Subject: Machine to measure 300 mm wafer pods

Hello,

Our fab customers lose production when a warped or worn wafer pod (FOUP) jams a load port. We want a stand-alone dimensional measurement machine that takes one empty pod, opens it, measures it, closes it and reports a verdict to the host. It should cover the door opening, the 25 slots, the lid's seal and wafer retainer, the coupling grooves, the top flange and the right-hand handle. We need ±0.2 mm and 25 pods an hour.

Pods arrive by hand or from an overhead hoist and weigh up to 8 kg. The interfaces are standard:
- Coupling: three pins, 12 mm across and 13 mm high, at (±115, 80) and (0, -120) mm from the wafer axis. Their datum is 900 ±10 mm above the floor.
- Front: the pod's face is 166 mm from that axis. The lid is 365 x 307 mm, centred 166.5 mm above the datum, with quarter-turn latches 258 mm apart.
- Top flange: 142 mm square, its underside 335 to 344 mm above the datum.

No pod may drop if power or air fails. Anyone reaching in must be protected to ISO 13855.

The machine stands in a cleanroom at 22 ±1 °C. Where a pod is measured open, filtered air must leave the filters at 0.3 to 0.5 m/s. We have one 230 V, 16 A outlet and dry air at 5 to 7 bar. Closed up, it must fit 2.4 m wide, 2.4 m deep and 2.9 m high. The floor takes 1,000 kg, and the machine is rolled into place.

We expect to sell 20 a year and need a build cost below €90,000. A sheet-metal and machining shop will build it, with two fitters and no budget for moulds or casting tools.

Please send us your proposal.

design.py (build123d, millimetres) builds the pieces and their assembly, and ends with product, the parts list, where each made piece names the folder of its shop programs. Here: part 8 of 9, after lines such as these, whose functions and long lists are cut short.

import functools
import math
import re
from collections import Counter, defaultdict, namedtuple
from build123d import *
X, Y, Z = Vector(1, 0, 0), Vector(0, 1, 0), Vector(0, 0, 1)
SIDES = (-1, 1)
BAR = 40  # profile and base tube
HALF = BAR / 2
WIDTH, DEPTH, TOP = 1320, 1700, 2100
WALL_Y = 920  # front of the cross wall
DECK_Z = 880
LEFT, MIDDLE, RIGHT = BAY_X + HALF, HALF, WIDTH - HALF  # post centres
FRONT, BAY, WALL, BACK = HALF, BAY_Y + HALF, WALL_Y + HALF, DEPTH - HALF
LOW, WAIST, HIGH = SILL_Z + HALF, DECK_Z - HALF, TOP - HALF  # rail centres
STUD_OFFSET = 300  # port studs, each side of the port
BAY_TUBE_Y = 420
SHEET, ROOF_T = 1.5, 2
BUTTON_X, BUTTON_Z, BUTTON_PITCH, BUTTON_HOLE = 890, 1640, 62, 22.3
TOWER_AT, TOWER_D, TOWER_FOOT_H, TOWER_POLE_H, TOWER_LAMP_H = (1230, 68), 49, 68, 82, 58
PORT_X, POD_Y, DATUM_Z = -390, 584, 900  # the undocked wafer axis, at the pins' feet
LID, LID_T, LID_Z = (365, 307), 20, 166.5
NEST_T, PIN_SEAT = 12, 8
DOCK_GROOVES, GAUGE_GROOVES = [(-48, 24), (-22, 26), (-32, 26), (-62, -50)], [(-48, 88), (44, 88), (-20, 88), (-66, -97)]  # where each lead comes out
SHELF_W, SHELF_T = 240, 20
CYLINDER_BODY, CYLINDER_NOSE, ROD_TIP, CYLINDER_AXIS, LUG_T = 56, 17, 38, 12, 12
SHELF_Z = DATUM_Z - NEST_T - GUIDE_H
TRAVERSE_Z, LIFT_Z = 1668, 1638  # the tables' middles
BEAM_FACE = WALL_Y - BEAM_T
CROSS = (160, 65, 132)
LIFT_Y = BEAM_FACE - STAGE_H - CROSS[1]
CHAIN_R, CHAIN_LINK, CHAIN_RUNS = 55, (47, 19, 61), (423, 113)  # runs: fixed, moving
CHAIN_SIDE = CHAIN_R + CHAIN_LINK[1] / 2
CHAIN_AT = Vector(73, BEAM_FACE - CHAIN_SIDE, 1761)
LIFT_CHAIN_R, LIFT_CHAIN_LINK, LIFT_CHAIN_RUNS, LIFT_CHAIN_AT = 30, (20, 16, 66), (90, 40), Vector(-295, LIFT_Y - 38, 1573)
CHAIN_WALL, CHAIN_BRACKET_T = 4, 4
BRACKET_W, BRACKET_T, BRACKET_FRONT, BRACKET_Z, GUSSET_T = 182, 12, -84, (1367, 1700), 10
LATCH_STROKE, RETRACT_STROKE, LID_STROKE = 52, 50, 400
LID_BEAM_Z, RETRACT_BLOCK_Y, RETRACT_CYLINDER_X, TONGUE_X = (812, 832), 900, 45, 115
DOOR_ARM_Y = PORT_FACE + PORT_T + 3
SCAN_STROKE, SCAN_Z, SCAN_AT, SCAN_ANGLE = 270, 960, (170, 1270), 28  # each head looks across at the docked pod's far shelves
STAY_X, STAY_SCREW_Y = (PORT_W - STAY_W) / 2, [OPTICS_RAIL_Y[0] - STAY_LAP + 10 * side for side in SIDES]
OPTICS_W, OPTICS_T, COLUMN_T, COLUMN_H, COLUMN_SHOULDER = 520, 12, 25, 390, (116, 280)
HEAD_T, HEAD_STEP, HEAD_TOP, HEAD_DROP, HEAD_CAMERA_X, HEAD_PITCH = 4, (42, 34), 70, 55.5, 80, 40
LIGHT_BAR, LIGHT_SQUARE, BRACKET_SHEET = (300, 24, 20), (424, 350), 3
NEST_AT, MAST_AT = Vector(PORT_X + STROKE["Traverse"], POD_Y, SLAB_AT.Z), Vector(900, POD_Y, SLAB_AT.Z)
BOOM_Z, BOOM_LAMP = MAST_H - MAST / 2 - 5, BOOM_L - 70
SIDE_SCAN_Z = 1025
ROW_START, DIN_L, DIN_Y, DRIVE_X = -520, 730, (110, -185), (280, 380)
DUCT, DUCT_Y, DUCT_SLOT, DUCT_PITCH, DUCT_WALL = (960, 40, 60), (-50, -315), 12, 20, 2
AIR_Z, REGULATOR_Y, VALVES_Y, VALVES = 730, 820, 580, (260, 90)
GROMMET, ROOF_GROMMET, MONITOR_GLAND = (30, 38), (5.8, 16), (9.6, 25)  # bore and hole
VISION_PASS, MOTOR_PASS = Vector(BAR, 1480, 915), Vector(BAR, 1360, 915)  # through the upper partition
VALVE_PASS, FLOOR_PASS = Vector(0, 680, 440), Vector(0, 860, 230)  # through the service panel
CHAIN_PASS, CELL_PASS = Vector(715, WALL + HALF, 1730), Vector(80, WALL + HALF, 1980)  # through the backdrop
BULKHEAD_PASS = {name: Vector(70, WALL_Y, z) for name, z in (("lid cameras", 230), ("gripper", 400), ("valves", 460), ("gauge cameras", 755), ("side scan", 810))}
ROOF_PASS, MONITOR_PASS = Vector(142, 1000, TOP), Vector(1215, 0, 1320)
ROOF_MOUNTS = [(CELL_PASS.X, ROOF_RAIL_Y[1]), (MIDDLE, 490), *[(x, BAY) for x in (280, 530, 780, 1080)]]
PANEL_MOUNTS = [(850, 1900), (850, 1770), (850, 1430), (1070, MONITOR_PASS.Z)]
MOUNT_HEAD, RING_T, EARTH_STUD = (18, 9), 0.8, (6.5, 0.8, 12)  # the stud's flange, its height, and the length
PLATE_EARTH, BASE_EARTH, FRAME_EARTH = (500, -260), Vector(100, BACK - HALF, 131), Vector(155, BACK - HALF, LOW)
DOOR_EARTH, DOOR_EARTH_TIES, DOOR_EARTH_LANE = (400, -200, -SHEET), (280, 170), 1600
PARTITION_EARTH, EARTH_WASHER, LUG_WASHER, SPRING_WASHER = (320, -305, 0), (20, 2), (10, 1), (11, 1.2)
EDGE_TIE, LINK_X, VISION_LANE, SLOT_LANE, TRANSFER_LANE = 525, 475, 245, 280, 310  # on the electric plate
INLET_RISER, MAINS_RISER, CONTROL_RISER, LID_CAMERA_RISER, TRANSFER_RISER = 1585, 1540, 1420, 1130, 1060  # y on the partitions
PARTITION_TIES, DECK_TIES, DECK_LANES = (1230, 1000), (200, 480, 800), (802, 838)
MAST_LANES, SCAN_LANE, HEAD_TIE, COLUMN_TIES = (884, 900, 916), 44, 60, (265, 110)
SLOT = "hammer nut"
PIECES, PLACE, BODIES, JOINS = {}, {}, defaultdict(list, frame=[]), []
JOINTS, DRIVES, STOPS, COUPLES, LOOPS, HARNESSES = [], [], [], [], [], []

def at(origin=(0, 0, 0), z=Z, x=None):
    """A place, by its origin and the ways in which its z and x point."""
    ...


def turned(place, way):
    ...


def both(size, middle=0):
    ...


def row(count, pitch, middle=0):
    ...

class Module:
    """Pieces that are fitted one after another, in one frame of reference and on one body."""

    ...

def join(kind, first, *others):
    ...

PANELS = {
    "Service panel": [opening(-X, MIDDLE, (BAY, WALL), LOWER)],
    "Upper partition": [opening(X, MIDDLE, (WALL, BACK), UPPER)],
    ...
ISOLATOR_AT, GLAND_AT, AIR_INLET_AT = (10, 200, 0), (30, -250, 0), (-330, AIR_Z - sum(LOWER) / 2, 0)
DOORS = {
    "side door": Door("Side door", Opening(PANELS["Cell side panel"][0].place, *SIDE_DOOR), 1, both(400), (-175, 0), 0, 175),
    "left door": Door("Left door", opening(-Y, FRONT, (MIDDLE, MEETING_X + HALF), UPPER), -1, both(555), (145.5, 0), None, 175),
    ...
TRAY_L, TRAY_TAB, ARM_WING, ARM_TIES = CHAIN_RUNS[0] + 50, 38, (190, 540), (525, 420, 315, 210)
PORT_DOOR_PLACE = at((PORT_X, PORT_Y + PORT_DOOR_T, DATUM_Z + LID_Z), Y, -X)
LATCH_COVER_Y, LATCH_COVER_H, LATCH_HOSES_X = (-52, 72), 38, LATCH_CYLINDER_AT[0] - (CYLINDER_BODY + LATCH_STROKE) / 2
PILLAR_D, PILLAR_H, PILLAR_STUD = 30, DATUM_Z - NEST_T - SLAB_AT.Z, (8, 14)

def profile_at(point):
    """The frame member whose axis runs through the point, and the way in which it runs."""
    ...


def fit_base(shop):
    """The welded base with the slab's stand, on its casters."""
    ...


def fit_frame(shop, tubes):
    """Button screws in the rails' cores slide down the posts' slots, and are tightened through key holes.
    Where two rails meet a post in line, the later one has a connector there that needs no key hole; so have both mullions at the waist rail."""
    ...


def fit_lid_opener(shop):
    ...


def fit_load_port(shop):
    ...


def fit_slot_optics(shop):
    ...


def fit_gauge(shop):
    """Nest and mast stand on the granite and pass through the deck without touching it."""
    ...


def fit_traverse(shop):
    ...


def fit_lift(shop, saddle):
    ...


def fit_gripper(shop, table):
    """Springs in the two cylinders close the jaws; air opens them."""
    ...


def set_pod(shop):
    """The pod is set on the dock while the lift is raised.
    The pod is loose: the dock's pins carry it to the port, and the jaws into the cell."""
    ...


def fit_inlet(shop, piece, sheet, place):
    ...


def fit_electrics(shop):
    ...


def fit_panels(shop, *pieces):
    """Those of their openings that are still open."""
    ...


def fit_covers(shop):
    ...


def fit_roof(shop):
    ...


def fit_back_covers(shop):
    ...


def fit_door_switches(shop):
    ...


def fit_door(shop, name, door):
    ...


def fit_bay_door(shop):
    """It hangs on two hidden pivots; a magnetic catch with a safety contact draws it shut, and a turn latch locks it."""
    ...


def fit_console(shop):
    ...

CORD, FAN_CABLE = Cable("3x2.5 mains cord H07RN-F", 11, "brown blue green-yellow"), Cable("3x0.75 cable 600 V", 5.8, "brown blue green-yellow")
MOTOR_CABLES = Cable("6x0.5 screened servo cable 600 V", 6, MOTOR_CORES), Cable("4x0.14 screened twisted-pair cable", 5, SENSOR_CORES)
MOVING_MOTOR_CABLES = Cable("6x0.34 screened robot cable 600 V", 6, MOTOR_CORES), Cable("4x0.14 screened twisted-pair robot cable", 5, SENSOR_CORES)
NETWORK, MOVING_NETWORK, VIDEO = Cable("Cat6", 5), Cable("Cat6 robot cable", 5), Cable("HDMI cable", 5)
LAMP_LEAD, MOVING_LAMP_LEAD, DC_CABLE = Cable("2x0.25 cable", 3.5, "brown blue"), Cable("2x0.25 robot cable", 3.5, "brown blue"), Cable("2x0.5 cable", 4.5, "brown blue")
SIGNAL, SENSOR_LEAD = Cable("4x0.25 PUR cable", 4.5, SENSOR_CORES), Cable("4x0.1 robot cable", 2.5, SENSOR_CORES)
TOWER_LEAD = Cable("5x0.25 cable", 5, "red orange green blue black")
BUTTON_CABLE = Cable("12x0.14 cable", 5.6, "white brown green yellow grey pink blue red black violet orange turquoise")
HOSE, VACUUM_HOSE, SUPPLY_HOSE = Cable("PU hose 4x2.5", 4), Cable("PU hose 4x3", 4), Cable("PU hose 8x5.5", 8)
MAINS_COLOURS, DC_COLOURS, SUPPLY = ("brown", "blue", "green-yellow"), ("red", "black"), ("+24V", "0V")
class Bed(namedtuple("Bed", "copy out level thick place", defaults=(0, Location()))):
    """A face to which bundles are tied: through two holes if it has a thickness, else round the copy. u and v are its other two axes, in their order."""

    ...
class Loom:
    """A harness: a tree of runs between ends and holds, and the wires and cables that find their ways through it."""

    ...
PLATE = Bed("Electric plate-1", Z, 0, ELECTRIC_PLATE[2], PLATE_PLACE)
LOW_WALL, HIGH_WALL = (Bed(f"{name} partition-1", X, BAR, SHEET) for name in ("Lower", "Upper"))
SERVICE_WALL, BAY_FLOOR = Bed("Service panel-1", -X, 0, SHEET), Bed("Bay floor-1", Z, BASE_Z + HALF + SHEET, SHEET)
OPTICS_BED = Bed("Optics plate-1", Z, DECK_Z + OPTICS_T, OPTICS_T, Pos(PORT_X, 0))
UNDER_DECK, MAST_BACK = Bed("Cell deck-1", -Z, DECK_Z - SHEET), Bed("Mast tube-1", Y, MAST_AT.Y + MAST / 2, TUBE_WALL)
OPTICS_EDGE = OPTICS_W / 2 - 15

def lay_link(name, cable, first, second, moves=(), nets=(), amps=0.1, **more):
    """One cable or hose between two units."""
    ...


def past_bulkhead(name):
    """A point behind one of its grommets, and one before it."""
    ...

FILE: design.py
def lay_mains(earth_points):
    """The cores that stay live go to the isolator in a sleeve of their own; the cord's earth core has a loop, and lets go last."""
    loom, rail, gland = Loom("Mains"), "Mains terminals-1", PLACE["Mains gland-1"].position
    cord, strip = loom.single("supply", "open", gland + Y * 34, -Y), loom.single("cord end", "strip", gland - Y * 30, -Y)
    *earths, partition, door = (loom.ring(f"{name} earth", earth_points[name], way) for name, way in (("plate", -Z), ("base", Z), ("frame", Z), ("panel", Z), ("partition", -Y), ("door", -Z)))
    loom.plug_after(earth_points["door"], door)
    loom.cable(CORD, cord, strip, ("L0", "N0", "PE"), 9)
    feed = [(strip, "Isolator contacts-1 in"), ("Isolator contacts-1 out", "Main breaker-1 in"), ("Main breaker-1 out", "Mains filter-1 in")]
    for k, (first, second) in enumerate(feed):
        loom.wires(first, second, (f"L{k}", f"N{k}"), 2.5, MAINS_COLOURS, 9)
    for k, net in enumerate(("L", "N", "PE")):
        loom.wires("Mains filter-1 out", f"{rail} {net} below", [net], 2.5, MAINS_COLOURS[k:], 9, (k + 1, 1))
    loom.wire("PE", f"{strip}.3", f"{rail} PE below.2", "2.5 mm2 green-yellow")
    loom.wire("PE", f"{door}.1", f"{rail} PE below.3", "2.5 mm2 green-yellow flex")
    loom.wire("PE", f"{partition}.1", f"{rail} PE below.4", "2.5 mm2 green-yellow")
    for k, name in enumerate(earths, 1):
        loom.wire("PE", f"{name}.1", f"{rail} bonds.{k}", "2.5 mm2 green-yellow")
    loom.wire("0V>PE", "Fuse block-1 spare 2.2", f"{rail} PE above.4", "2.5 mm2 green-yellow")
    for net, first, second, size, amps in (
        ("L", f"{rail} L above.1", "Drive breaker-1 in.1", "2.5 mm2 brown", 5), ("N", f"{rail} N above.1", "Drive breaker-1 in.2", "2.5 mm2 blue", 5),
        ("PE", f"{rail} PE above.1", "Servo drive-1 mains.3", "1.5 mm2 green-yellow", 0),
        ("L", f"{rail} L above.2", "Branch breaker-1 in.1", "2.5 mm2 brown", 2.5), ("L24", "Branch breaker-1 out.1", "Power supply-1 in.1", "1.5 mm2 brown", 2.5),
        ("N", f"{rail} N above.2", "Power supply-1 in.2", "1.5 mm2 blue", 2.5), ("PE", f"{rail} PE above.2", "Power supply-1 in.3", "1.5 mm2 green-yellow", 0),
        ("L", f"{rail} L above.3", "Branch breaker-2 in.1", "2.5 mm2 brown", 1.5), ("LFAN", "Branch breaker-2 out.1", f"{rail} fans above.1", "1.5 mm2 brown", 1.5),
        ("N", f"{rail} N above.3", f"{rail} fans above.2", "1.5 mm2 blue", 1.5), ("PE", f"{rail} PE above.3", f"{rail} fans above.3", "1.5 mm2 green-yellow", 0),
    ):
        loom.wire(net, first, second, size, amps)
    drives = [("Drive breaker-1 out", "Contactor-1 in"), ("Contactor-1 out", "Contactor-2 in"), ("Contactor-2 out", "Servo drive-1 mains")]
    for k, (first, second) in enumerate(drives):
        loom.wires(first, second, (f"LD{k}", f"ND{k}"), 1.5, MAINS_COLOURS, 5)
    loom.wires("Servo drive-1 mains", "Servo drive-2 mains", ("LD2", "ND2", "PE"), 1.5, MAINS_COLOURS, 2, (4, 1))
    loom.cable(FAN_CABLE, "Cell fan box-1 in", f"{rail} fans below", ("LFAN", "N", "PE"), 1.5)

    lane, low, high = (0, 13), 215, 2020
    link = loom.hold(PLATE(LINK_X, DUCT_Y[1], 10), -X)
    loom.run(loom.duct("Wire duct-1", lane), PLATE(LINK_X, DUCT_Y[0], lane[1]), loom.tie(PLATE, Y, LINK_X, DIN_Y[1]), link)
    loom.run(loom.duct("Wire duct-2", lane), link, **{"in": "Wire duct-2"})
    foot = loom.tie(LOW_WALL, Y, MAINS_RISER - 100, low)
    entry, pole = (loom.hold(LOW_WALL(MAINS_RISER, loom.spots[name].at.Z), Z) for name in (strip, "Isolator contacts-1 out"))
    roof = loom.hold(ROOF_PASS + Z * ROOF_T / 2, Z, by="Roof grommet-1")
    loom.run(link, loom.tie(PLATE, X, EDGE_TIE, DUCT_Y[1]), LOW_WALL(PLATE(0, 0).Y, low), foot, LOW_WALL(MAINS_RISER, low), entry,
             *loom.ties(LOW_WALL, Z, MAINS_RISER, (340, 620)), pole, *loom.ties(HIGH_WALL, Z, MAINS_RISER, row(4, 320, 1430)), HIGH_WALL(MAINS_RISER, high, 4),
             *loom.ties(HIGH_WALL, Y, (1380, 1080), high), HIGH_WALL(ROOF_PASS.Y, high, 4), (ROOF_PASS.X, ROOF_PASS.Y, high), roof, ROOF_PASS + Z * 55, "Cell fan box-1 in")
    loom.run(earths[0], link)
    bonds = loom.hold(LOW_WALL(MAINS_RISER + 20, low - 25, 40), -Y)
    for name in earths[1:]:
        loom.run(*loom.off(name, (0, -3, 40)), bonds)
    loom.run(partition, bonds)
    floor = BAY_FLOOR._replace(copy="Cabinet floor-1")
    loom.run(door, 340, floor(loom.spots[door].at.X + 20, DOOR_EARTH_LANE, 30), *loom.ties(floor, X, DOOR_EARTH_TIES, DOOR_EARTH_LANE), bonds, foot)
    loom.run(*loom.off(strip, -Y * 40, (50, -30, 0), (0, -60, 0)), entry)
    loom.run(*loom.off("Isolator contacts-1 out", Y * (MAINS_RISER - loom.spots["Isolator contacts-1 out"].at.Y)), pole, cover="sleeve")
    top = loom.spots["Isolator contacts-1 in"].at
    loom.run(strip, (gland.X, INLET_RISER, gland.Z), LOW_WALL(INLET_RISER, gland.Z, 5), *loom.ties(LOW_WALL, Z, INLET_RISER, (340, 610)),
             LOW_WALL(INLET_RISER, top.Z, 5), (top.X, INLET_RISER, top.Z), "Isolator contacts-1 in", cover="orange sleeve")
    loom.run(cord, 19, loom.hold(gland + Y * 15, -Y, by="Mains gland-1"), 45, strip)
    loom.close()
    lay_link("Fan link", FAN_CABLE, "Cell fan box-1 out", "Slot fan box-1 in", [Y * 60, (-90, 108, 0)], ("LFAN", "N", "PE"), 0.5)


def wire_buttons(loom, tie):
    """Each button has its contact on terminals 1 and 2 and its lamp on 3 and 4; 24 V and 0 V are looped from one to the next."""
    names = ("HOLD", "START", "RESET", "LOAD", "UNLOAD")
    nets, lane = [*SUPPLY, *(name + suffix for name in names for suffix in ("", "_LAMP"))], Vector(0, 90, BUTTON_Z + 45)
    strip = loom.single("button cable end", "strip", lane + X * (BUTTON_X + 25), X)
    loom.cable(BUTTON_CABLE, "Controller-1 buttons", strip, nets)
    loom.cable(SIGNAL, "Stop contacts-1 terminals", "Safety controller-1 stop", ("STOP1", "STOP1_BACK", "STOP2", "STOP2_BACK"))
    loom.run(tie, (PANEL_MOUNTS[1][0], 20, lane.Z + 35), lane + X * PANEL_MOUNTS[1][0], strip)
    loom.run(*loom.off("Stop contacts-1 terminals", Y * 40, (-45, 0, 10)), (PANEL_MOUNTS[1][0], 20, lane.Z + 20), tie)
    last, commons = strip, (f"{strip}.1", f"{strip}.2")
    for k, name in enumerate(names, 1):
        button, corner = f"Button contacts-{k} terminals", lane + X * (BUTTON_X + k * BUTTON_PITCH)
        loom.wires(strip, button, nets[2 * k:2 * k + 2], 0.14, BUTTON_CABLE.colours.split()[2 * k:], 0.02, (2 * k + 1, 2))
        for net, source, pin, colour in zip(SUPPLY, commons, (1, 4), BUTTON_CABLE.colours.split()):
            loom.wire(net, source, f"{button}.{pin}", f"0.14 mm2 {colour}", 0.1)
        commons = f"{button}.1", f"{button}.4"
        if k < len(names):
            corner = loom.hold(corner, X)
        loom.run(last, corner, (BUTTON_X + k * BUTTON_PITCH, lane.Y, BUTTON_Z), button)
        last = corner


def wire_tower(loom, z):
    """The tower's own lead ends in a plug under the roof; it gives the coupling that takes it."""
    nets, pigtail, joint = ("RED", "AMBER", "GREEN", "BLUE", "0V"), Loom("Tower"), Vector(*TOWER_AT, z) + Y * 65
    plug = pigtail.single("plug", "M8 5", joint, -Y, mates="Control.tower coupling", fitted_in_place=True)
    coupling = loom.single("tower coupling", "M8 5", joint, Y, mates="Tower.plug")
    pigtail.cable(TOWER_LEAD, "Tower body-1 lead", plug, nets)
    pigtail.run("Tower body-1 lead", (*TOWER_AT, z), plug)
    pigtail.close()
    loom.cable(TOWER_LEAD, coupling, "Controller-1 tower", nets)
    return coupling


def lay_control():
    loom, fuses, safety, board = Loom("Control"), "Fuse block-1", "Safety controller-1", "Light driver board-1"
    loom.wires("Power supply-1 out", f"{fuses} in", SUPPLY, 4, DC_COLOURS, 15)
    for circuit, load, amps in (("computer", "Computer-1 supply", 3.8), ("controller", "Controller-1 supply", 1), ("lamps", f"{board} J1", 2),
                                ("drive 1", "Servo drive-1 logic", 1.5), ("drive 2", "Servo drive-2 logic", 1.5),
                                ("switch", "Network switch-1 supply", 2.9), ("safety", f"{safety} supply", 1.5)):
        loom.wires(f"{fuses} {circuit}", load, SUPPLY, 1, DC_COLOURS, amps)
    loom.cable(DC_CABLE, "Monitor-1 supply", f"{fuses} monitor", SUPPLY, 1)
    loom.cable(SIGNAL, "Valve terminal-1 supply", f"{safety} valves", ("+24V", "SOLENOIDS", "0V", "0V"), 0.5)
    loom.cable(LAMP_LEAD, "Cabinet fan case-1 supply", f"{fuses} fan", SUPPLY, 0.35)
    for k, pin in ((1, 1), (2, 3)):
        for name in ("coil", "mirror"):
            loom.wires(f"{safety} {name}", f"Contactor-{k} {name}", [f"K{k}_{name.upper()}{end}" for end in (1, 2)], 0.5, ["violet"], 0.2, (pin, 1))
        loom.wires(f"{safety} torque off", f"Servo drive-{k} logic", ("STO1", "STO2"), 0.5, ["violet"], 0.05, (pin, 3))
    loom.wires(f"{safety} supply", "Controller-1 state", ("SAFE", "RESTART"), 0.5, ["violet"], 0.01, (3, 1))
    loom.wires("Controller-1 strobe", f"{board} J2", [*(f"STROBE{n}" for n in range(1, 9)), "0V"], 0.25, ["white"] * 8 + ["black"], 0.01)
    for first, second in (("Computer-1 cameras", "Network switch-1 uplink"), ("Computer-1 net", "Controller-1 net"), ("Controller-1 bus", "Servo drive-1 bus in"),
                          ("Servo drive-1 bus out", "Servo drive-2 bus in"), ("Servo drive-2 bus out", "Valve terminal-1 bus"), ("Computer-1 host", "Host socket-1 inside")):
        loom.cable(NETWORK, first, second)
    loom.cable(VIDEO, "Computer-1 video", "Monitor-1 video")
    for k, (guard, socket) in enumerate([*((f"Door switch-{n}", f"door {n}") for n in (1, 2, 3)), ("Door catch-1", "bay door")], 1):
        loom.cable(SIGNAL, f"{guard} lead", f"{safety} {socket}", [f"DOOR{k}_{core}" for core in ("A", "A_BACK", "B", "B_BACK")])
    loom.cable(SIGNAL, "Light curtain bar-1 A", f"{safety} curtain 1", ("+24V", None, "0V", "CURTAIN_TEST"))
    loom.cable(SIGNAL, "Light curtain bar-2 B", f"{safety} curtain 2", ("+24V", "OSSD1", "0V", "OSSD2"))

    lane = (0, 38)
    fan, edge = loom.hold(PLATE(ROW_START + DUCT[0] + 10, DUCT_Y[0], lane[1]), -X), loom.tie(PLATE, X, EDGE_TIE, DUCT_Y[0])
    for name in ("Cabinet fan case-1 supply", "Host socket-1 inside"):
        loom.run(*loom.off(name, -Y * 40), PLATE(ROW_START + DUCT[0] + 10, DUCT_Y[0], 90), fan)
    corner = LOW_WALL(PLATE(0, 0).Y, PLATE(0, DUCT_Y[0]).Z, 10)
    hole = VALVE_PASS + Vector(0, -7, -4)
    valves = loom.hold(hole - X * 14, -X)
    loom.run(edge, corner, *loom.ties(LOW_WALL, Y, PARTITION_TIES, corner.Z), *past_bulkhead("valves"), hole + X * 48, valves)
    for name in ("supply", "bus"):
        loom.run(*loom.off(f"Valve terminal-1 {name}", -Z * 50), hole - X * 60, valves)
    loom.run("Door catch-1 lead", *loom.ties(SERVICE_WALL, Y, (400, 600), 205), SERVICE_WALL(hole.Y, 205, 3), loom.tie(SERVICE_WALL, Z, hole.Y, 290), hole - X * 55, valves)

    mounts = [loom.mount(f"Slot tie mount-{k + 1}", X if y == BAY else Y) for k, (x, y) in enumerate(ROOF_MOUNTS)]
    under = TOP - BAR - 20
    curtain = loom.hold((MIDDLE, 380, under), Y)
    loom.run(edge, corner, LOW_WALL(CONTROL_RISER, corner.Z, 10), loom.tie(LOW_WALL, Z, CONTROL_RISER, 600), *loom.ties(HIGH_WALL, Z, CONTROL_RISER, row(4, 310, 1410)),
             HIGH_WALL(CONTROL_RISER, CELL_PASS.Z, 10), *loom.ties(HIGH_WALL, Y, (1300, 1090), CELL_PASS.Z), CELL_PASS + Y * 35, CELL_PASS - Y * 50, *mounts[:2], curtain,
             (MIDDLE, 330, under), (110, BAY, under), *mounts[2:])
    loom.run(*loom.off("Light curtain bar-1 A", Y * 20), (LEFT + 40, 300, HIGH), (LEFT + 90, BAY + 12, HIGH), (-80, BAY + 12, HIGH), (-50, 285, HIGH), curtain,
             **{"in": profile_at(Vector(PORT_X, BAY, HIGH))[0]})
    loom.run(*loom.off("Light curtain bar-2 B", Y * 25), curtain)
    for k in (1, 2):
        loom.run(*loom.off(f"Door switch-{k} lead", Y * (BAY - BAR - 8)), mounts[2])
    loom.run(*loom.off("Door switch-3 lead", -X * 25, Z * (under - loom.spots["Door switch-3 lead"].at.Z)), (TOWER_AT[0] - 60, BAY + 15, under), mounts[5])
    loom.run(wire_tower(loom, under), (TOWER_AT[0], BAY, under), mounts[5])
    panel_ties = [loom.mount(f"Panel tie mount-{k + 1}", X if z == MONITOR_PASS.Z else Z) for k, (x, z) in enumerate(PANEL_MOUNTS)]
    x, gland = PANEL_MOUNTS[0][0], loom.hold(MONITOR_PASS, -Y, by="Monitor gland-1")
    loom.run(mounts[4], (x, BAY, under), (x, 18, under - 40), *panel_ties[:3], (x, 16, MONITOR_PASS.Z), panel_ties[3], MONITOR_PASS + Y * 55, gland)
    wire_buttons(loom, panel_ties[1])
    for name, length in (("video", 450), ("supply", 460)):  # they hang behind the monitor, in loops that let the arm reach out and down
        loom.run(gland, length, MONITOR_PASS + Vector(10, -75, -170), loom.end(f"Monitor-1 {name}", Y))
    loom.run(loom.duct("Wire duct-1", lane, f"{board} J1", f"{board} J2"), fan, edge)
    loom.close()


def wire_motor(loom, axis, motor, drive, channel, tie, leaves=None, cables=MOTOR_CABLES):
    """Both cables, and their way from the drive to the first tie; it gives the motor's two ends."""
    large = motor.startswith("Traverse")
    nets = [[f"{axis}_{core}" if core != "PE" else core for core in cores.split()] for cores in ("U V W PE BRAKE+ BRAKE-", "5V DATA+ GND DATA-")]
    for name, cable, cores, amps in zip(("power", "encoder"), cables, nets, (2.6 if large else 1, 0.1)):
        start = f"{drive} {name} {channel}"
        loom.cable(cable, start, f"{motor} {name}", cores, amps)
        loom.run(*loom.off(start, Z * (loom.spots[tie].at.Z - loom.spots[start].at.Z)), tie)
    return [loom.end(f"{motor} {name}", leaves) for name in ("power", "encoder")]


def wire_sensor(loom, copy, number, *signals, lead="lead"):
    """To an input of the valve terminal, on the pins of a standard M8 socket; it gives the lead and the input."""
    ends = f"{copy} {lead}", f"Valve terminal-1 input {number}"
    loom.cable(SENSOR_LEAD, *ends, ("+24V", signals[1] if signals[1:] else None, "0V", signals[0]), 0.03)
    return ends


def pipe(loom, valve, *ports):
    """Hoses from a valve's outlets; it gives each port with its outlet."""
    pairs = [(port, f"Valve terminal-1 {valve} {outlet}") for port, outlet in zip(ports, "AB")]
    for pair in pairs:
        loom.cable(VACUUM_HOSE if valve == "vacuum" else HOSE, *pair)
    return pairs


def pipe_cylinder(loom, copy, valve, number):
    return [*pipe(loom, valve, f"{copy} A", f"{copy} B"), wire_sensor(loom, copy, number, f"{valve.upper()}_OUT", f"{valve.upper()}_IN")]


def to_mast(loom, start, grommet, lane, x):
    """From the partition, under the cell's deck, to the mast's back; it gives the first ties on deck and mast."""
    deck, mast = loom.ties(UNDER_DECK, X, DECK_TIES, lane), loom.tie(MAST_BACK, Z, x, DECK_Z + 40)
    z = BULKHEAD_PASS[grommet].Z
    loom.run(start, loom.tie(LOW_WALL, Y, PARTITION_TIES[1], z), *past_bulkhead(grommet), LOW_WALL(lane, z, 30), UNDER_DECK(DECK_TIES[0] - 60, lane), *deck,
             UNDER_DECK(x, lane), MAST_BACK(x, DECK_Z - 75, 70), MAST_BACK(x, DECK_Z - 30, 12), mast)
    return deck[0], mast


def lay_transfer():
    loom, drive = Loom("Transfer"), "Servo drive-1"
    first, edge = loom.ties(PLATE, X, (DRIVE_X[0] + 145, EDGE_TIE), TRANSFER_LANE)
    z = PLATE(0, TRANSFER_LANE).Z
    wall, riser = loom.tie(LOW_WALL, Y, PARTITION_TIES[0], z), loom.ties(HIGH_WALL, Z, TRANSFER_RISER, row(3, 340, 1270))
    loom.run(first, edge, LOW_WALL(PLATE(0, 0).Y, z, 18), wall)
    deck, mast = to_mast(loom, wall, "side scan", DECK_LANES[1], MAST_LANES[2])
    *between, top = loom.ties(MAST_BACK, Z, MAST_LANES[2], (1150, 1380))
    loom.run(mast, *between, top)
    for end in wire_motor(loom, "SIDE", "Brake motor case-4", drive, 3, first, X):
        loom.run(end, MAST_BACK(MAST_LANES[2], loom.spots[end].at.Z, 5), top)

    backdrop = Bed("Backdrop-1", Y, WALL + HALF + SHEET, SHEET)
    *between, behind = loom.ties(backdrop, X, (200, 400, 550), CHAIN_PASS.Z)
    loom.run(wall, LOW_WALL(TRANSFER_RISER, z), *riser, HIGH_WALL(TRANSFER_RISER, CHAIN_PASS.Z), backdrop(100, CHAIN_PASS.Z, 16), *between, behind)
    turn = CHAIN_PASS + Y * 48, CHAIN_PASS - Y * 50
    for end in wire_motor(loom, "TRAVERSE", "Traverse motor case-1", drive, 1, first, Z):
        loom.run(behind, *turn, (loom.spots[end].at.X, turn[1].Y, CHAIN_PASS.Z), end)

    level, fixed_x, moving_x = CHAIN_AT.Z + CHAIN_LINK[2] / 2, TRAY_L - TRAY_TAB / 2, CHAIN_RUNS[1] + 18
    tray, tab = Bed("Chain tray-1", -Y, BEAM_FACE - ROOF_T, ROOF_T), Bed("Chain arm-1", Y, CHAIN_AT.Y - CHAIN_SIDE, CHAIN_BRACKET_T)
    wing = Bed("Chain arm-1", Z, TRAVERSE_Z + CROSS[2] / 2 + CHAIN_BRACKET_T, CHAIN_BRACKET_T, Pos(PORT_X, LIFT_Y))
    fixed, moving, on_wing = loom.tie(tray, -X, CHAIN_AT.X + fixed_x, level), loom.tie(tab, -X, CHAIN_AT.X + moving_x, level), loom.ties(wing, X, ARM_TIES, -14)
    loom.run(behind, *turn, (CHAIN_PASS.X - 85, BEAM_FACE, level), fixed)
    loom.run(fixed, fixed_x + moving_x + math.pi * CHAIN_R, moving, chain=True)
    loom.run(moving, tab(CHAIN_AT.X + moving_x + 85, level + 8), wing(CHAIN_AT.X + moving_x + 85 - PORT_X, -45), *on_wing)
    for end in wire_motor(loom, "LIFT", "Brake motor case-5", drive, 2, first, X, MOVING_MOTOR_CABLES):
        loom.run(on_wing[-1], end)

    x, fixed_z, moving_z = LIFT_CHAIN_AT.X + LIFT_CHAIN_LINK[2] / 2, LIFT_CHAIN_RUNS[0] + 17, LIFT_CHAIN_RUNS[1] + 13
    bracket, arm = Bed("Lift chain bracket-1", -Y, LIFT_Y, CHAIN_BRACKET_T), Bed("Lift chain arm-1", Y, PLACE["Lift chain arm-1"].position.Y, BRACKET_SHEET)
    gusset, lane = Bed("Gusset-2", X, PORT_X + BRACKET_W / 2, GUSSET_T), POD_Y + 78
    fixed, moving, on_gusset = loom.tie(bracket, -Z, x, LIFT_CHAIN_AT.Z + fixed_z), loom.tie(arm, -Z, x, LIFT_CHAIN_AT.Z + moving_z), loom.ties(gusset, Z, lane, (1555, 1445))
    loom.run(on_wing[-1], wing(x - PORT_X, -10), fixed)
    loom.run(fixed, fixed_z + moving_z + math.pi * LIFT_CHAIN_R, moving, chain=True)
    loom.run(moving, arm(x, LIFT_CHAIN_AT.Z + moving_z + 40, 4), gusset(lane - 10, LIFT_CHAIN_AT.Z + moving_z + 40), *on_gusset)
    hole = VALVE_PASS + Vector(0, 7, -4)
    valves = loom.hold(hole - X * 14, -X)
    (union, outlet), = pipe(loom, "jaws", "Hose union-1 in")
    loom.run(*loom.off(union, X * 26, (-8, 15, 45)), on_gusset[1])
    loom.run(outlet, hole - X * 50, valves)
    under = loom.tie(Bed("Bracket floor-1", -Z, BRACKET_Z[0], BRACKET_T), X, PORT_X + 62, lane + 8)
    loom.run(under, gusset(lane + 8, BRACKET_Z[0] - 8, 16), on_gusset[1])
    for k in (1, 2):
        lead, socket = wire_sensor(loom, f"Jaw cylinder case-{k}", k + 1, f"JAW{k}_OPEN", f"JAW{k}_SHUT")
        loom.run(*loom.off(lead, Y * 60), under)
        loom.run(*loom.off(socket, -Z * 40), hole - X * 50, valves)
    z = BULKHEAD_PASS["gripper"].Z
    loom.run(valves, hole + X * 48, *past_bulkhead("gripper")[::-1], loom.tie(LOW_WALL, Y, PARTITION_TIES[1], z), LOW_WALL(TRANSFER_RISER, z, 4),
             *loom.ties(LOW_WALL, Z, TRANSFER_RISER, (520, 690)), LOW_WALL(TRANSFER_RISER, 790, 30), riser[0])
    loom.close()


def head_top(copy):
    return Bed(copy, X, HEAD_STEP[0] + HEAD_T / 2, HEAD_T, PLACE[copy])


def column_back(k):
    return Bed(f"Scan column-{k}", -X, -COLUMN_T, COLUMN_T, PLACE[f"Scan column-{k}"])


def lay_slot_motors():
    loom, drive, lane = Loom("Slot motors"), "Servo drive-2", MOTOR_PASS.Y
    edge, (right, middle, left) = loom.tie(PLATE, X, EDGE_TIE, SLOT_LANE), loom.ties(OPTICS_BED, X, (OPTICS_EDGE, 125, -175), lane)
    loom.run(edge, PLATE(EDGE_TIE + 55, SLOT_LANE), MOTOR_PASS + X * 55, MOTOR_PASS - X * 70, right, middle, OPTICS_BED(-110, lane, 20), left)
    front = loom.tie(OPTICS_BED, Y, -OPTICS_EDGE, 1170)
    loom.run(front, OPTICS_BED(-OPTICS_EDGE, lane), left)
    for end in wire_motor(loom, "LID", "Brake motor case-1", drive, 1, edge):
        loom.run(end, front)
    for k, axis, tie in ((1, "LEFT", left), (2, "RIGHT", right)):
        column = column_back(k)
        top, low = loom.ties(column, Z, -SCAN_LANE, COLUMN_TIES)
        loom.run(top, low, column(-SCAN_LANE, 14), tie)
        for end in wire_motor(loom, axis, f"Brake motor case-{k + 1}", drive, k + 1, edge, turned(column.place, -X)):
            loom.run(*loom.off(end, turned(column.place, -X * 55)), top)
    loom.close()

def lay_vision():
    loom, moving_cameras = Loom("Vision"), (1, 2, 3, 4, 5, 6, 12)
    lamps, first, edge = loom.ties(PLATE, X, (-10, 200, EDGE_TIE), VISION_LANE)
    for k in range(1, 14):
        loom.cable(MOVING_NETWORK if k in moving_cameras else NETWORK, f"Camera-{k} net", f"Network switch-1 port {k}")
        loom.run(*loom.off(f"Network switch-1 port {k}", Z * 70), first)
    for group, (piece, header, amps) in enumerate((("Light bar", "Light driver board-1 J3", 0.4), ("Station lamp", "Light driver board-1 J4", 0.15))):
        for k in range(1, 5):
            loom.cable(MOVING_LAMP_LEAD if (group, k) == (1, 3) else LAMP_LEAD, f"{piece}-{k} lead", header, ("LAMP+", f"LAMP{4 * group + k}"), amps, 2 * k - 1)
        loom.run(*loom.off(header, Y * 35), PLATE(-70, VISION_LANE - 20, 60), lamps)
    loom.run(lamps, first, edge)

    # Slot chamber: each head's cables stand in a loop over its column's shoulder
    lane = VISION_PASS.Y
    entry, middle = loom.ties(OPTICS_BED, X, (OPTICS_EDGE, 90), lane)
    left, right = loom.ties(OPTICS_BED, Y, (-143, 175), lane - 70)
    loom.run(edge, PLATE(EDGE_TIE + 80, VISION_LANE, 14), VISION_PASS + X * 60, VISION_PASS - X * 70, entry, middle, OPTICS_BED(-143, lane), left)
    loom.run(entry, OPTICS_BED(175, lane), right)
    loom.run(*loom.off(loom.end("Camera-7 net", X), X * 30), OPTICS_BED(45, lane), middle)
    for k, tie in ((1, left), (2, right)):
        column, head = column_back(k), head_top(f"Slot camera head-{k}")
        carried_tie, (top, low) = loom.tie(head, Z, SCAN_LANE, HEAD_TIE), loom.ties(column, Z, SCAN_LANE, COLUMN_TIES)
        for n in range(3 * k - 2, 3 * k + 1):
            loom.run(loom.end(f"Camera-{n} net", Z), carried_tie)
        loom.run(carried_tie, 345, head(SCAN_LANE, 270, 6), column(SCAN_LANE, 338, 6), top)
        loom.run(top, low, column(SCAN_LANE, 10), tie)
    frame = Bed("Light frame-1", Y, WALL + HALF + BRACKET_SHEET, BRACKET_SHEET, Pos(PORT_X, 0, DATUM_Z + LID_Z))
    sill, jamb = loom.ties(frame, X, both(170), -LIGHT_SQUARE[1] / 2), loom.ties(frame, Z, OPTICS_EDGE, (90, -90))
    gather, onward = loom.ties(OPTICS_BED, Y, OPTICS_EDGE, (1160, 1290))
    brink = OPTICS_BED(OPTICS_EDGE, STAY_SCREW_Y[0] - 20, 6)
    loom.run(gather, onward, right)
    loom.run(*loom.off("Light bar-3 lead", Y * 22), frame(-205, -LIGHT_SQUARE[1] / 2, 14), sill[0], *frame.points(both(120), -LIGHT_SQUARE[1] / 2, 6), sill[1],
             frame(OPTICS_EDGE - 15, -LIGHT_SQUARE[1] / 2, 3), brink, gather)
    loom.run(*loom.off("Light bar-2 lead", Y * 25), frame(OPTICS_EDGE, LIGHT_SQUARE[1] / 2, 6), *jamb, frame(OPTICS_EDGE, -165, 3), gather)
    for k in (1, 4):
        loom.run(f"Light bar-{k} lead", brink, gather)

    # Lid cameras, by the bay's floor
    z = PLATE(0, VISION_LANE).Z
    wall, post = loom.tie(LOW_WALL, Y, PARTITION_TIES[0], z), Bed("Camera post-1", Y, BAY_TUBE_Y + HALF)
    top, low = loom.ties(post, Z, PORT_X, (540, 250))
    loom.run(edge, LOW_WALL(PLATE(0, 0).Y, z), wall)
    loom.run(top, low, post(PORT_X, 165, 5), loom.tie(BAY_FLOOR, Y, PORT_X, 620), BAY_FLOOR(PORT_X, FLOOR_PASS.Y, 5), *loom.ties(BAY_FLOOR, X, (-320, -150), FLOOR_PASS.Y),
             FLOOR_PASS - X * 50, FLOOR_PASS + X * 70, past_bulkhead("lid cameras")[0], loom.tie(LOW_WALL, Y, PARTITION_TIES[1], FLOOR_PASS.Z), LOW_WALL(LID_CAMERA_RISER, FLOOR_PASS.Z, 5),
             *loom.ties(LOW_WALL, Z, LID_CAMERA_RISER, (340, 660)), LOW_WALL(LID_CAMERA_RISER, z), wall)
    for k in (8, 9):
        loom.run(*loom.off(loom.end(f"Camera-{k} net", -X), -X * 36), post(PORT_X - 35, 615, 25), top)
    loom.run(*loom.off("Station lamp-1 lead", X * 25, -Z * 60), post(PORT_X, 590), top)

    # Gauge
    deck, mast = to_mast(loom, wall, "gauge cameras", DECK_LANES[0], MAST_LANES[0])
    pillar = Bed("Nest pillar-2", Y, PILLAR_D / 2, 0, PLACE["Nest pillar-2"])
    (tie, upper), foot = loom.ties(pillar, Z, 0, (75, 120)), pillar(0, 6, 42)
    for k, side in zip((10, 11), SIDES):
        loom.run(*loom.off(f"Camera-{k} net", -Z * 24, (side * 16, 50, 0), Y * 75), foot, tie)
    loom.run(*loom.off("Station lamp-2 lead", Y * 75), foot, tie)
    loom.run(tie, upper, pillar(0, 175), UNDER_DECK(DECK_TIES[0] + 70, DECK_LANES[0], 16), deck)
    head = head_top("Side camera head-1")
    carried_tie, top = loom.tie(head, Z, -SCAN_LANE, HEAD_TIE), loom.tie(MAST_BACK, Z, MAST_LANES[0], SIDE_SCAN_Z + HEAD_TIE + SCAN_STROKE / 2)
    loom.run(loom.end("Camera-12 net", Z), carried_tie)
    loom.run("Station lamp-3 lead", carried_tie)
    loom.run(carried_tie, 450, head(-SCAN_LANE, 310, 5), MAST_BACK(MAST_LANES[0], SIDE_SCAN_Z + 310), top, loom.tie(MAST_BACK, Z, MAST_LANES[0], 1080), mast)
    boom, level = MAST_BACK._replace(copy="Boom tube-1"), MAST_AT.Z + BOOM_Z
    *between, tip = loom.ties(boom, X, (810, 520), level)
    loom.run(mast, *loom.ties(MAST_BACK, Z, MAST_LANES[1], row(4, 270, 1465)), MAST_BACK(MAST_LANES[1], level, 5), *between, tip)
    loom.run(*loom.off("Camera-13 net", Z * 25, Y * 55), tip)
    loom.run(*loom.off("Station lamp-4 lead", Y * 30), tip)
    loom.close()


def lay_dock():
    """The plate's leads and hoses hang down to the camera post, and swing with the dock."""
    loom, pod = Loom("Dock"), Pos(PORT_X, POD_Y)
    plate, shelf = Bed("Dock plate-1", -Z, DATUM_Z - NEST_T, NEST_T, pod), Bed("Dock shelf-1", -Z, SHELF_Z - SHELF_T, SHELF_T, pod)
    side, front, lane = Bed("Camera post-1", -X, PORT_X - HALF), Bed("Camera post-1", -Y, BAY_TUBE_Y - HALF), 540
    tie, last = loom.tie(plate, -Y, -38, -8), loom.tie(SERVICE_WALL, Z, lane, 500)
    top, high, middle, low = loom.ties(side, Z, BAY_TUBE_Y, (620, 510, 400, 260))
    hook, cylinder = pipe(loom, "hook", "Hook actuator case-1 A", "Hook actuator case-1 B"), pipe_cylinder(loom, "Dock cylinder case-1", "dock", 10)
    sensors = [wire_sensor(loom, f"Pod sensor-{k}", 10 + k, f"DOCK_POD{k}") for k in range(1, 5)]
    switches = wire_sensor(loom, "Hook actuator case-1", 15, "HOOK_FREE", "HOOK_LOCKED")
    clamp = [*pipe(loom, "clamp", "Hook actuator case-1 up", "Hook actuator case-1 down"), wire_sensor(loom, "Hook actuator case-1", 16, "HOOK_SUNK", "HOOK_UP", lead="lift lead")]
    reader = "Tag reader-1 lead", "Valve terminal-1 IO-Link"
    loom.cable(SIGNAL, *reader, ("+24V", None, "0V", "TAG"))
    for (lead, socket), (x, y) in zip(sensors, DOCK_GROOVES):
        loom.run(lead, plate(x, y, 2), *([plate(x, 22, 2), plate(-38, 22, 2)] if y < 0 else []), tie)
    loom.run(tie, 388, plate(-38, -55, 20), side(BAY_TUBE_Y + 15, 740), top)
    for port, outlet in clamp[:2]:
        loom.run(*loom.off(port, (0, -45, -15)), 370, side(BAY_TUBE_Y + 15, 760, 12), top)
    for port, outlet in (*hook, switches, clamp[2]):
        loom.run(*loom.off(port, (-55, -15, -10), (-10, -80, -20)), 390, side(BAY_TUBE_Y + 5, 710, 20), top)
    back, ahead = loom.ties(shelf, Y, 108, (56, -134))
    upper, lower = loom.ties(front, Z, PORT_X, (795, 600))
    for port, outlet in cylinder:
        loom.run(*loom.off(port, X * (shelf(108, 0).X - loom.spots[port].at.X)), back)
    loom.run(back, ahead, shelf(108, -192), shelf(0, -192), upper, lower, front(PORT_X - 30, 500), middle)
    loom.run(reader[0], upper)
    loom.run(top, high, middle, low, side(BAY_TUBE_Y, 175), BAY_FLOOR(PORT_X - 20, lane), *loom.ties(BAY_FLOOR, X, (-300, -205, -110), lane),
             BAY_FLOOR(-20, lane), *loom.ties(SERVICE_WALL, Z, lane, (250, 375)), last)
    for unit, socket in (*hook, switches, *clamp, *cylinder, *sensors, reader):
        loom.run(last, socket)
    loom.close()


def lay_lid_opener():
    """The bundle hangs in a U between the lid beam and the right port stud."""
    loom, x, y = Loom("Lid opener"), PORT_X + TONGUE_X, RETRACT_BLOCK_Y
    cover, arm = Bed("Latch cover-1", Z, LATCH_COVER_H, SHEET, PORT_DOOR_PLACE), Bed("Door arm-1", Y, DOOR_ARM_Y + LUG_T, LUG_T)
    tongue, stud_face = Bed("Lid beam-1", X, x), Bed("Port stud-2", -Y, WALL_Y)
    (upper, lower), beam, on_arm = loom.ties(cover, Y, LATCH_HOSES_X, (20, -32)), loom.tie(tongue, -Z, y, sum(LID_BEAM_Z) / 2), loom.tie(arm, X, PORT_X, 895)
    latch, retract = pipe_cylinder(loom, "Latch cylinder case-1", "latch", 4), pipe_cylinder(loom, "Short cylinder case-1", "retract", 5)
    cups = pipe(loom, "vacuum", "Lid pin-1 barb", "Lid pin-2 barb")
    loom.plug_after("@latch cylinder", "Latch cylinder case-1 A", "Latch cylinder case-1 B")
    for port, outlet in latch:
        loom.run(*loom.off(port, Z * (cover(0, 100).Z - loom.spots[port].at.Z)), cover(LATCH_HOSES_X, 100, 6), upper)
    loom.run(*loom.off(cups[0][0], Y * 38), upper)
    loom.run(*loom.off(cups[1][0], Y * 30), arm(PORT_X - 65, 895), on_arm)
    loom.run(on_arm, 180, beam)
    loom.run(upper, lower, 227, beam)
    for port, outlet in retract:
        loom.run(port, (x - 5, loom.spots[port].at.Y, 848), tongue(y + 5, 872), beam)
    level = sum(LID_BEAM_Z) / 2 - LID_STROKE / 2
    fixed, last = loom.tie(stud_face, -Z, PORT_X + STUD_OFFSET, level), loom.tie(SERVICE_WALL, Y, 790, 545)
    loom.run(beam, 510, tongue(y, level - 100), stud_face(PORT_X + STUD_OFFSET, level - 100), fixed, cover="spiral")
    loom.run(fixed, stud_face(PORT_X + STUD_OFFSET, level + 60), SERVICE_WALL(890, level + 60), loom.tie(SERVICE_WALL, Z, 890, 610), SERVICE_WALL(890, 545), last)
    for unit, socket in (*latch, *retract, *cups):
        loom.run(last, socket)
    loom.close()


def lay_gauge_nest():
    loom, hole = Loom("Gauge nest"), VALVE_PASS + Z * 8
    plate, pillar = Bed("Gauge nest-1", -Z, -NEST_T, NEST_T, PLACE["Gauge nest-1"]), Bed("Nest pillar-1", X, PILLAR_D / 2, 0, PLACE["Nest pillar-1"])
    inside = Bed("Service panel-1", X, SHEET, SHEET)
    back, front, down, valves = loom.tie(plate, X, -34, 88), loom.tie(plate, Y, -120, -25), loom.tie(pillar, Z, 0, PILLAR_H - 65), loom.hold(hole - X * 14, -X)
    for k, tie in enumerate((down, back, back, front), 1):
        lead, socket = wire_sensor(loom, f"Pod sensor-{4 + k}", 5 + k, f"GAUGE_POD{k}")
        loom.run(lead, plate(*GAUGE_GROOVES[k - 1], 12 if tie == down else 3), tie)
        loom.run(*loom.off(socket, -Z * 40), hole - X * 50, valves)
    loom.run(back, down)
    loom.run(front, plate(-105, 15, 12), down)
    loom.run(down, pillar(0, 120), pillar(50, 110, -20), inside(hole.Y, 745, 70), inside(hole.Y, 690, 14), loom.tie(inside, Z, hole.Y, 620), hole + X * 50, valves)
    loom.close()


def fit_cable_ways(shop):
    """Grommets and tie mounts."""
    passes = [("Upper partition-1", X, VISION_PASS, MOTOR_PASS), ("Service panel-1", -X, VALVE_PASS, FLOOR_PASS), ("Backdrop-1", -Y, CHAIN_PASS, CELL_PASS),
              ("Bulkhead-1", -Y, *BULKHEAD_PASS.values())]
    for piece, size, thick, (sheet, out, *points) in (*(("Grommet", GROMMET, SHEET, way) for way in passes), ("Roof grommet", ROOF_GROMMET, ROOF_T, ("Rear roof-1", -Z, ROOF_PASS)),
                                                     ("Monitor gland", MONITOR_GLAND, SHEET, ("Button panel-1", -Y, MONITOR_PASS))):
        for point in points:
            shop.hole(sheet, "clear", point, out, size[1], thick)
            join("snap", shop.put(piece, at(point, out), out * 20), sheet)
    for x, y in ROOF_MOUNTS:
        rail, along = profile_at(Vector(x, y, HIGH))
        mount = shop.put("Slot tie mount", at((x, y, TOP - BAR), -Z, along), -Z * 20)
        shop.steps[-1]["turn"] = {"at": [x, y, HIGH], "axis": [0, 0, 1], "angle": 90}
        join("clamp", mount, rail)
    join("glue", "Button panel-1", *shop.put("Panel tie mount", [at((x, SHEET, z), Y) for x, z in PANEL_MOUNTS], Y * 60))


def fit_wiring(shop, doors):
    """Earth points, then the harnesses, while the rear panels and the doors are off; the cabinet door gets its earth once it hangs."""
    earths, lug = {}, EARTH_STUD[1] + LUG_WASHER[1] + RING_T
    for k, (name, bench) in enumerate((("base", shop), ("partition", shop), ("panel", shop), ("door", doors.on("cabinet door"))), 1):
        bench = bench.by(f"Earth stud-{k}")
        bench.put("Lug washer", Z * EARTH_STUD[1], Z * 70)
        earths[name] = bench.put("Lock washer", Z * lug, Z * 70)
        bench.put("Earth nut", Z * (lug + SPRING_WASHER[1]), Z * 70)
    grip = RING_T + SPRING_WASHER[1]
    earths["plate"] = shop.put("Lock washer", at(PLATE(*PLATE_EARTH, RING_T), Y), Y * 70)
    shop.screws("Button", 5, [PLATE(*PLATE_EARTH, grip)], Y, [], PLATE.copy, grip, reach=PLATE.thick)
    way_out = -Y * 70, Z * 100, X * 300
    shop.put("Earth washer", at(FRAME_EARTH, -Y), *way_out)  # it bridges the slot under the lug, and its teeth cut through the anodising
    earths["frame"] = shop.put("Lock washer", at(FRAME_EARTH - Y * (EARTH_WASHER[1] + RING_T), -Y), *way_out)
    grip += EARTH_WASHER[1]
    last, = shop.screws("Button", 5, [FRAME_EARTH - Y * grip], -Y, [], SLOT, grip, then=(Z - Y) * 100, onward=X * 300)
    lay_mains(earths)
    for lay in (lay_control, lay_transfer, lay_slot_motors, lay_vision, lay_dock, lay_lid_opener, lay_gauge_nest):
        lay()
    lay_link("Valve air", SUPPLY_HOSE, "Air regulator-1 out", "Valve terminal-1 air")
    lay_link("Pressure switch", SIGNAL, "Air regulator-1 switch", "Valve terminal-1 input 1", [-Z * 65, (26, -220, 0)], ("+24V", None, "0V", "PRESSURE"))
    for k, outlet in ((1, "A"), (2, "B")):
        lay_link(f"Jaw air {k}", HOSE, f"Hose fork-1 {outlet}", f"Jaw cylinder case-{k} port", after="Hose fork-1")
    for harness in HARNESSES:
        harness.setdefault("after", last)
    for duct in ("Wire duct-1", "Wire duct-2"):
        join("snap", shop.by(duct).put("Duct lid", (0, 0, 0), Z * 150, Y * 100), duct)


def fit_air_supply(shop):
    nut = fit_inlet(shop, "Air inlet", "Back lower panel-1", AIR_INLET_AT)
    loom, ends = Loom("Air supply", after=nut), ("Air inlet-1 out", "Air regulator-1 in")
    loom.cable(SUPPLY_HOSE, *ends)
    loom.run(ends[0], *loom.ties(Bed(LOW_WALL.copy, -X, BAR - SHEET, SHEET), Y, (1480, 1330, 1180), AIR_Z - 15), ends[1])
    loom.close()


skeleton, machine, doors = Module(), Module(), Module()
fit_frame(skeleton, fit_base(skeleton))
fit_panels(machine, "Bulkhead", "Lower partition")
fit_electrics(machine)
fit_lid_opener(machine)
fit_panels(machine, "Return panel", "Wall lower panel", "Wall middle panel", "Wall upper panel")
fit_bay_door(machine)
fit_load_port(machine)
fit_slot_optics(machine)
fit_gauge(machine)
fit_gripper(machine, fit_lift(machine, fit_traverse(machine)))
set_pod(machine)
fit_panels(machine, "Upper partition", "Button panel", "Bay upper panel")
fit_covers(machine)
fit_roof(machine)
fit_console(machine)
fit_cable_ways(machine)
fit_panels(machine, "Cell side panel")
fit_door_switches(machine)
for door_name, door_sizes in DOORS.items():
    fit_door(doors, door_name, door_sizes)
fit_wiring(machine, doors)
fit_panels(machine, "Bay lower panel", "Back lower panel")
fit_air_supply(machine)
fit_panels(machine, *PANELS)
fit_back_covers(machine)
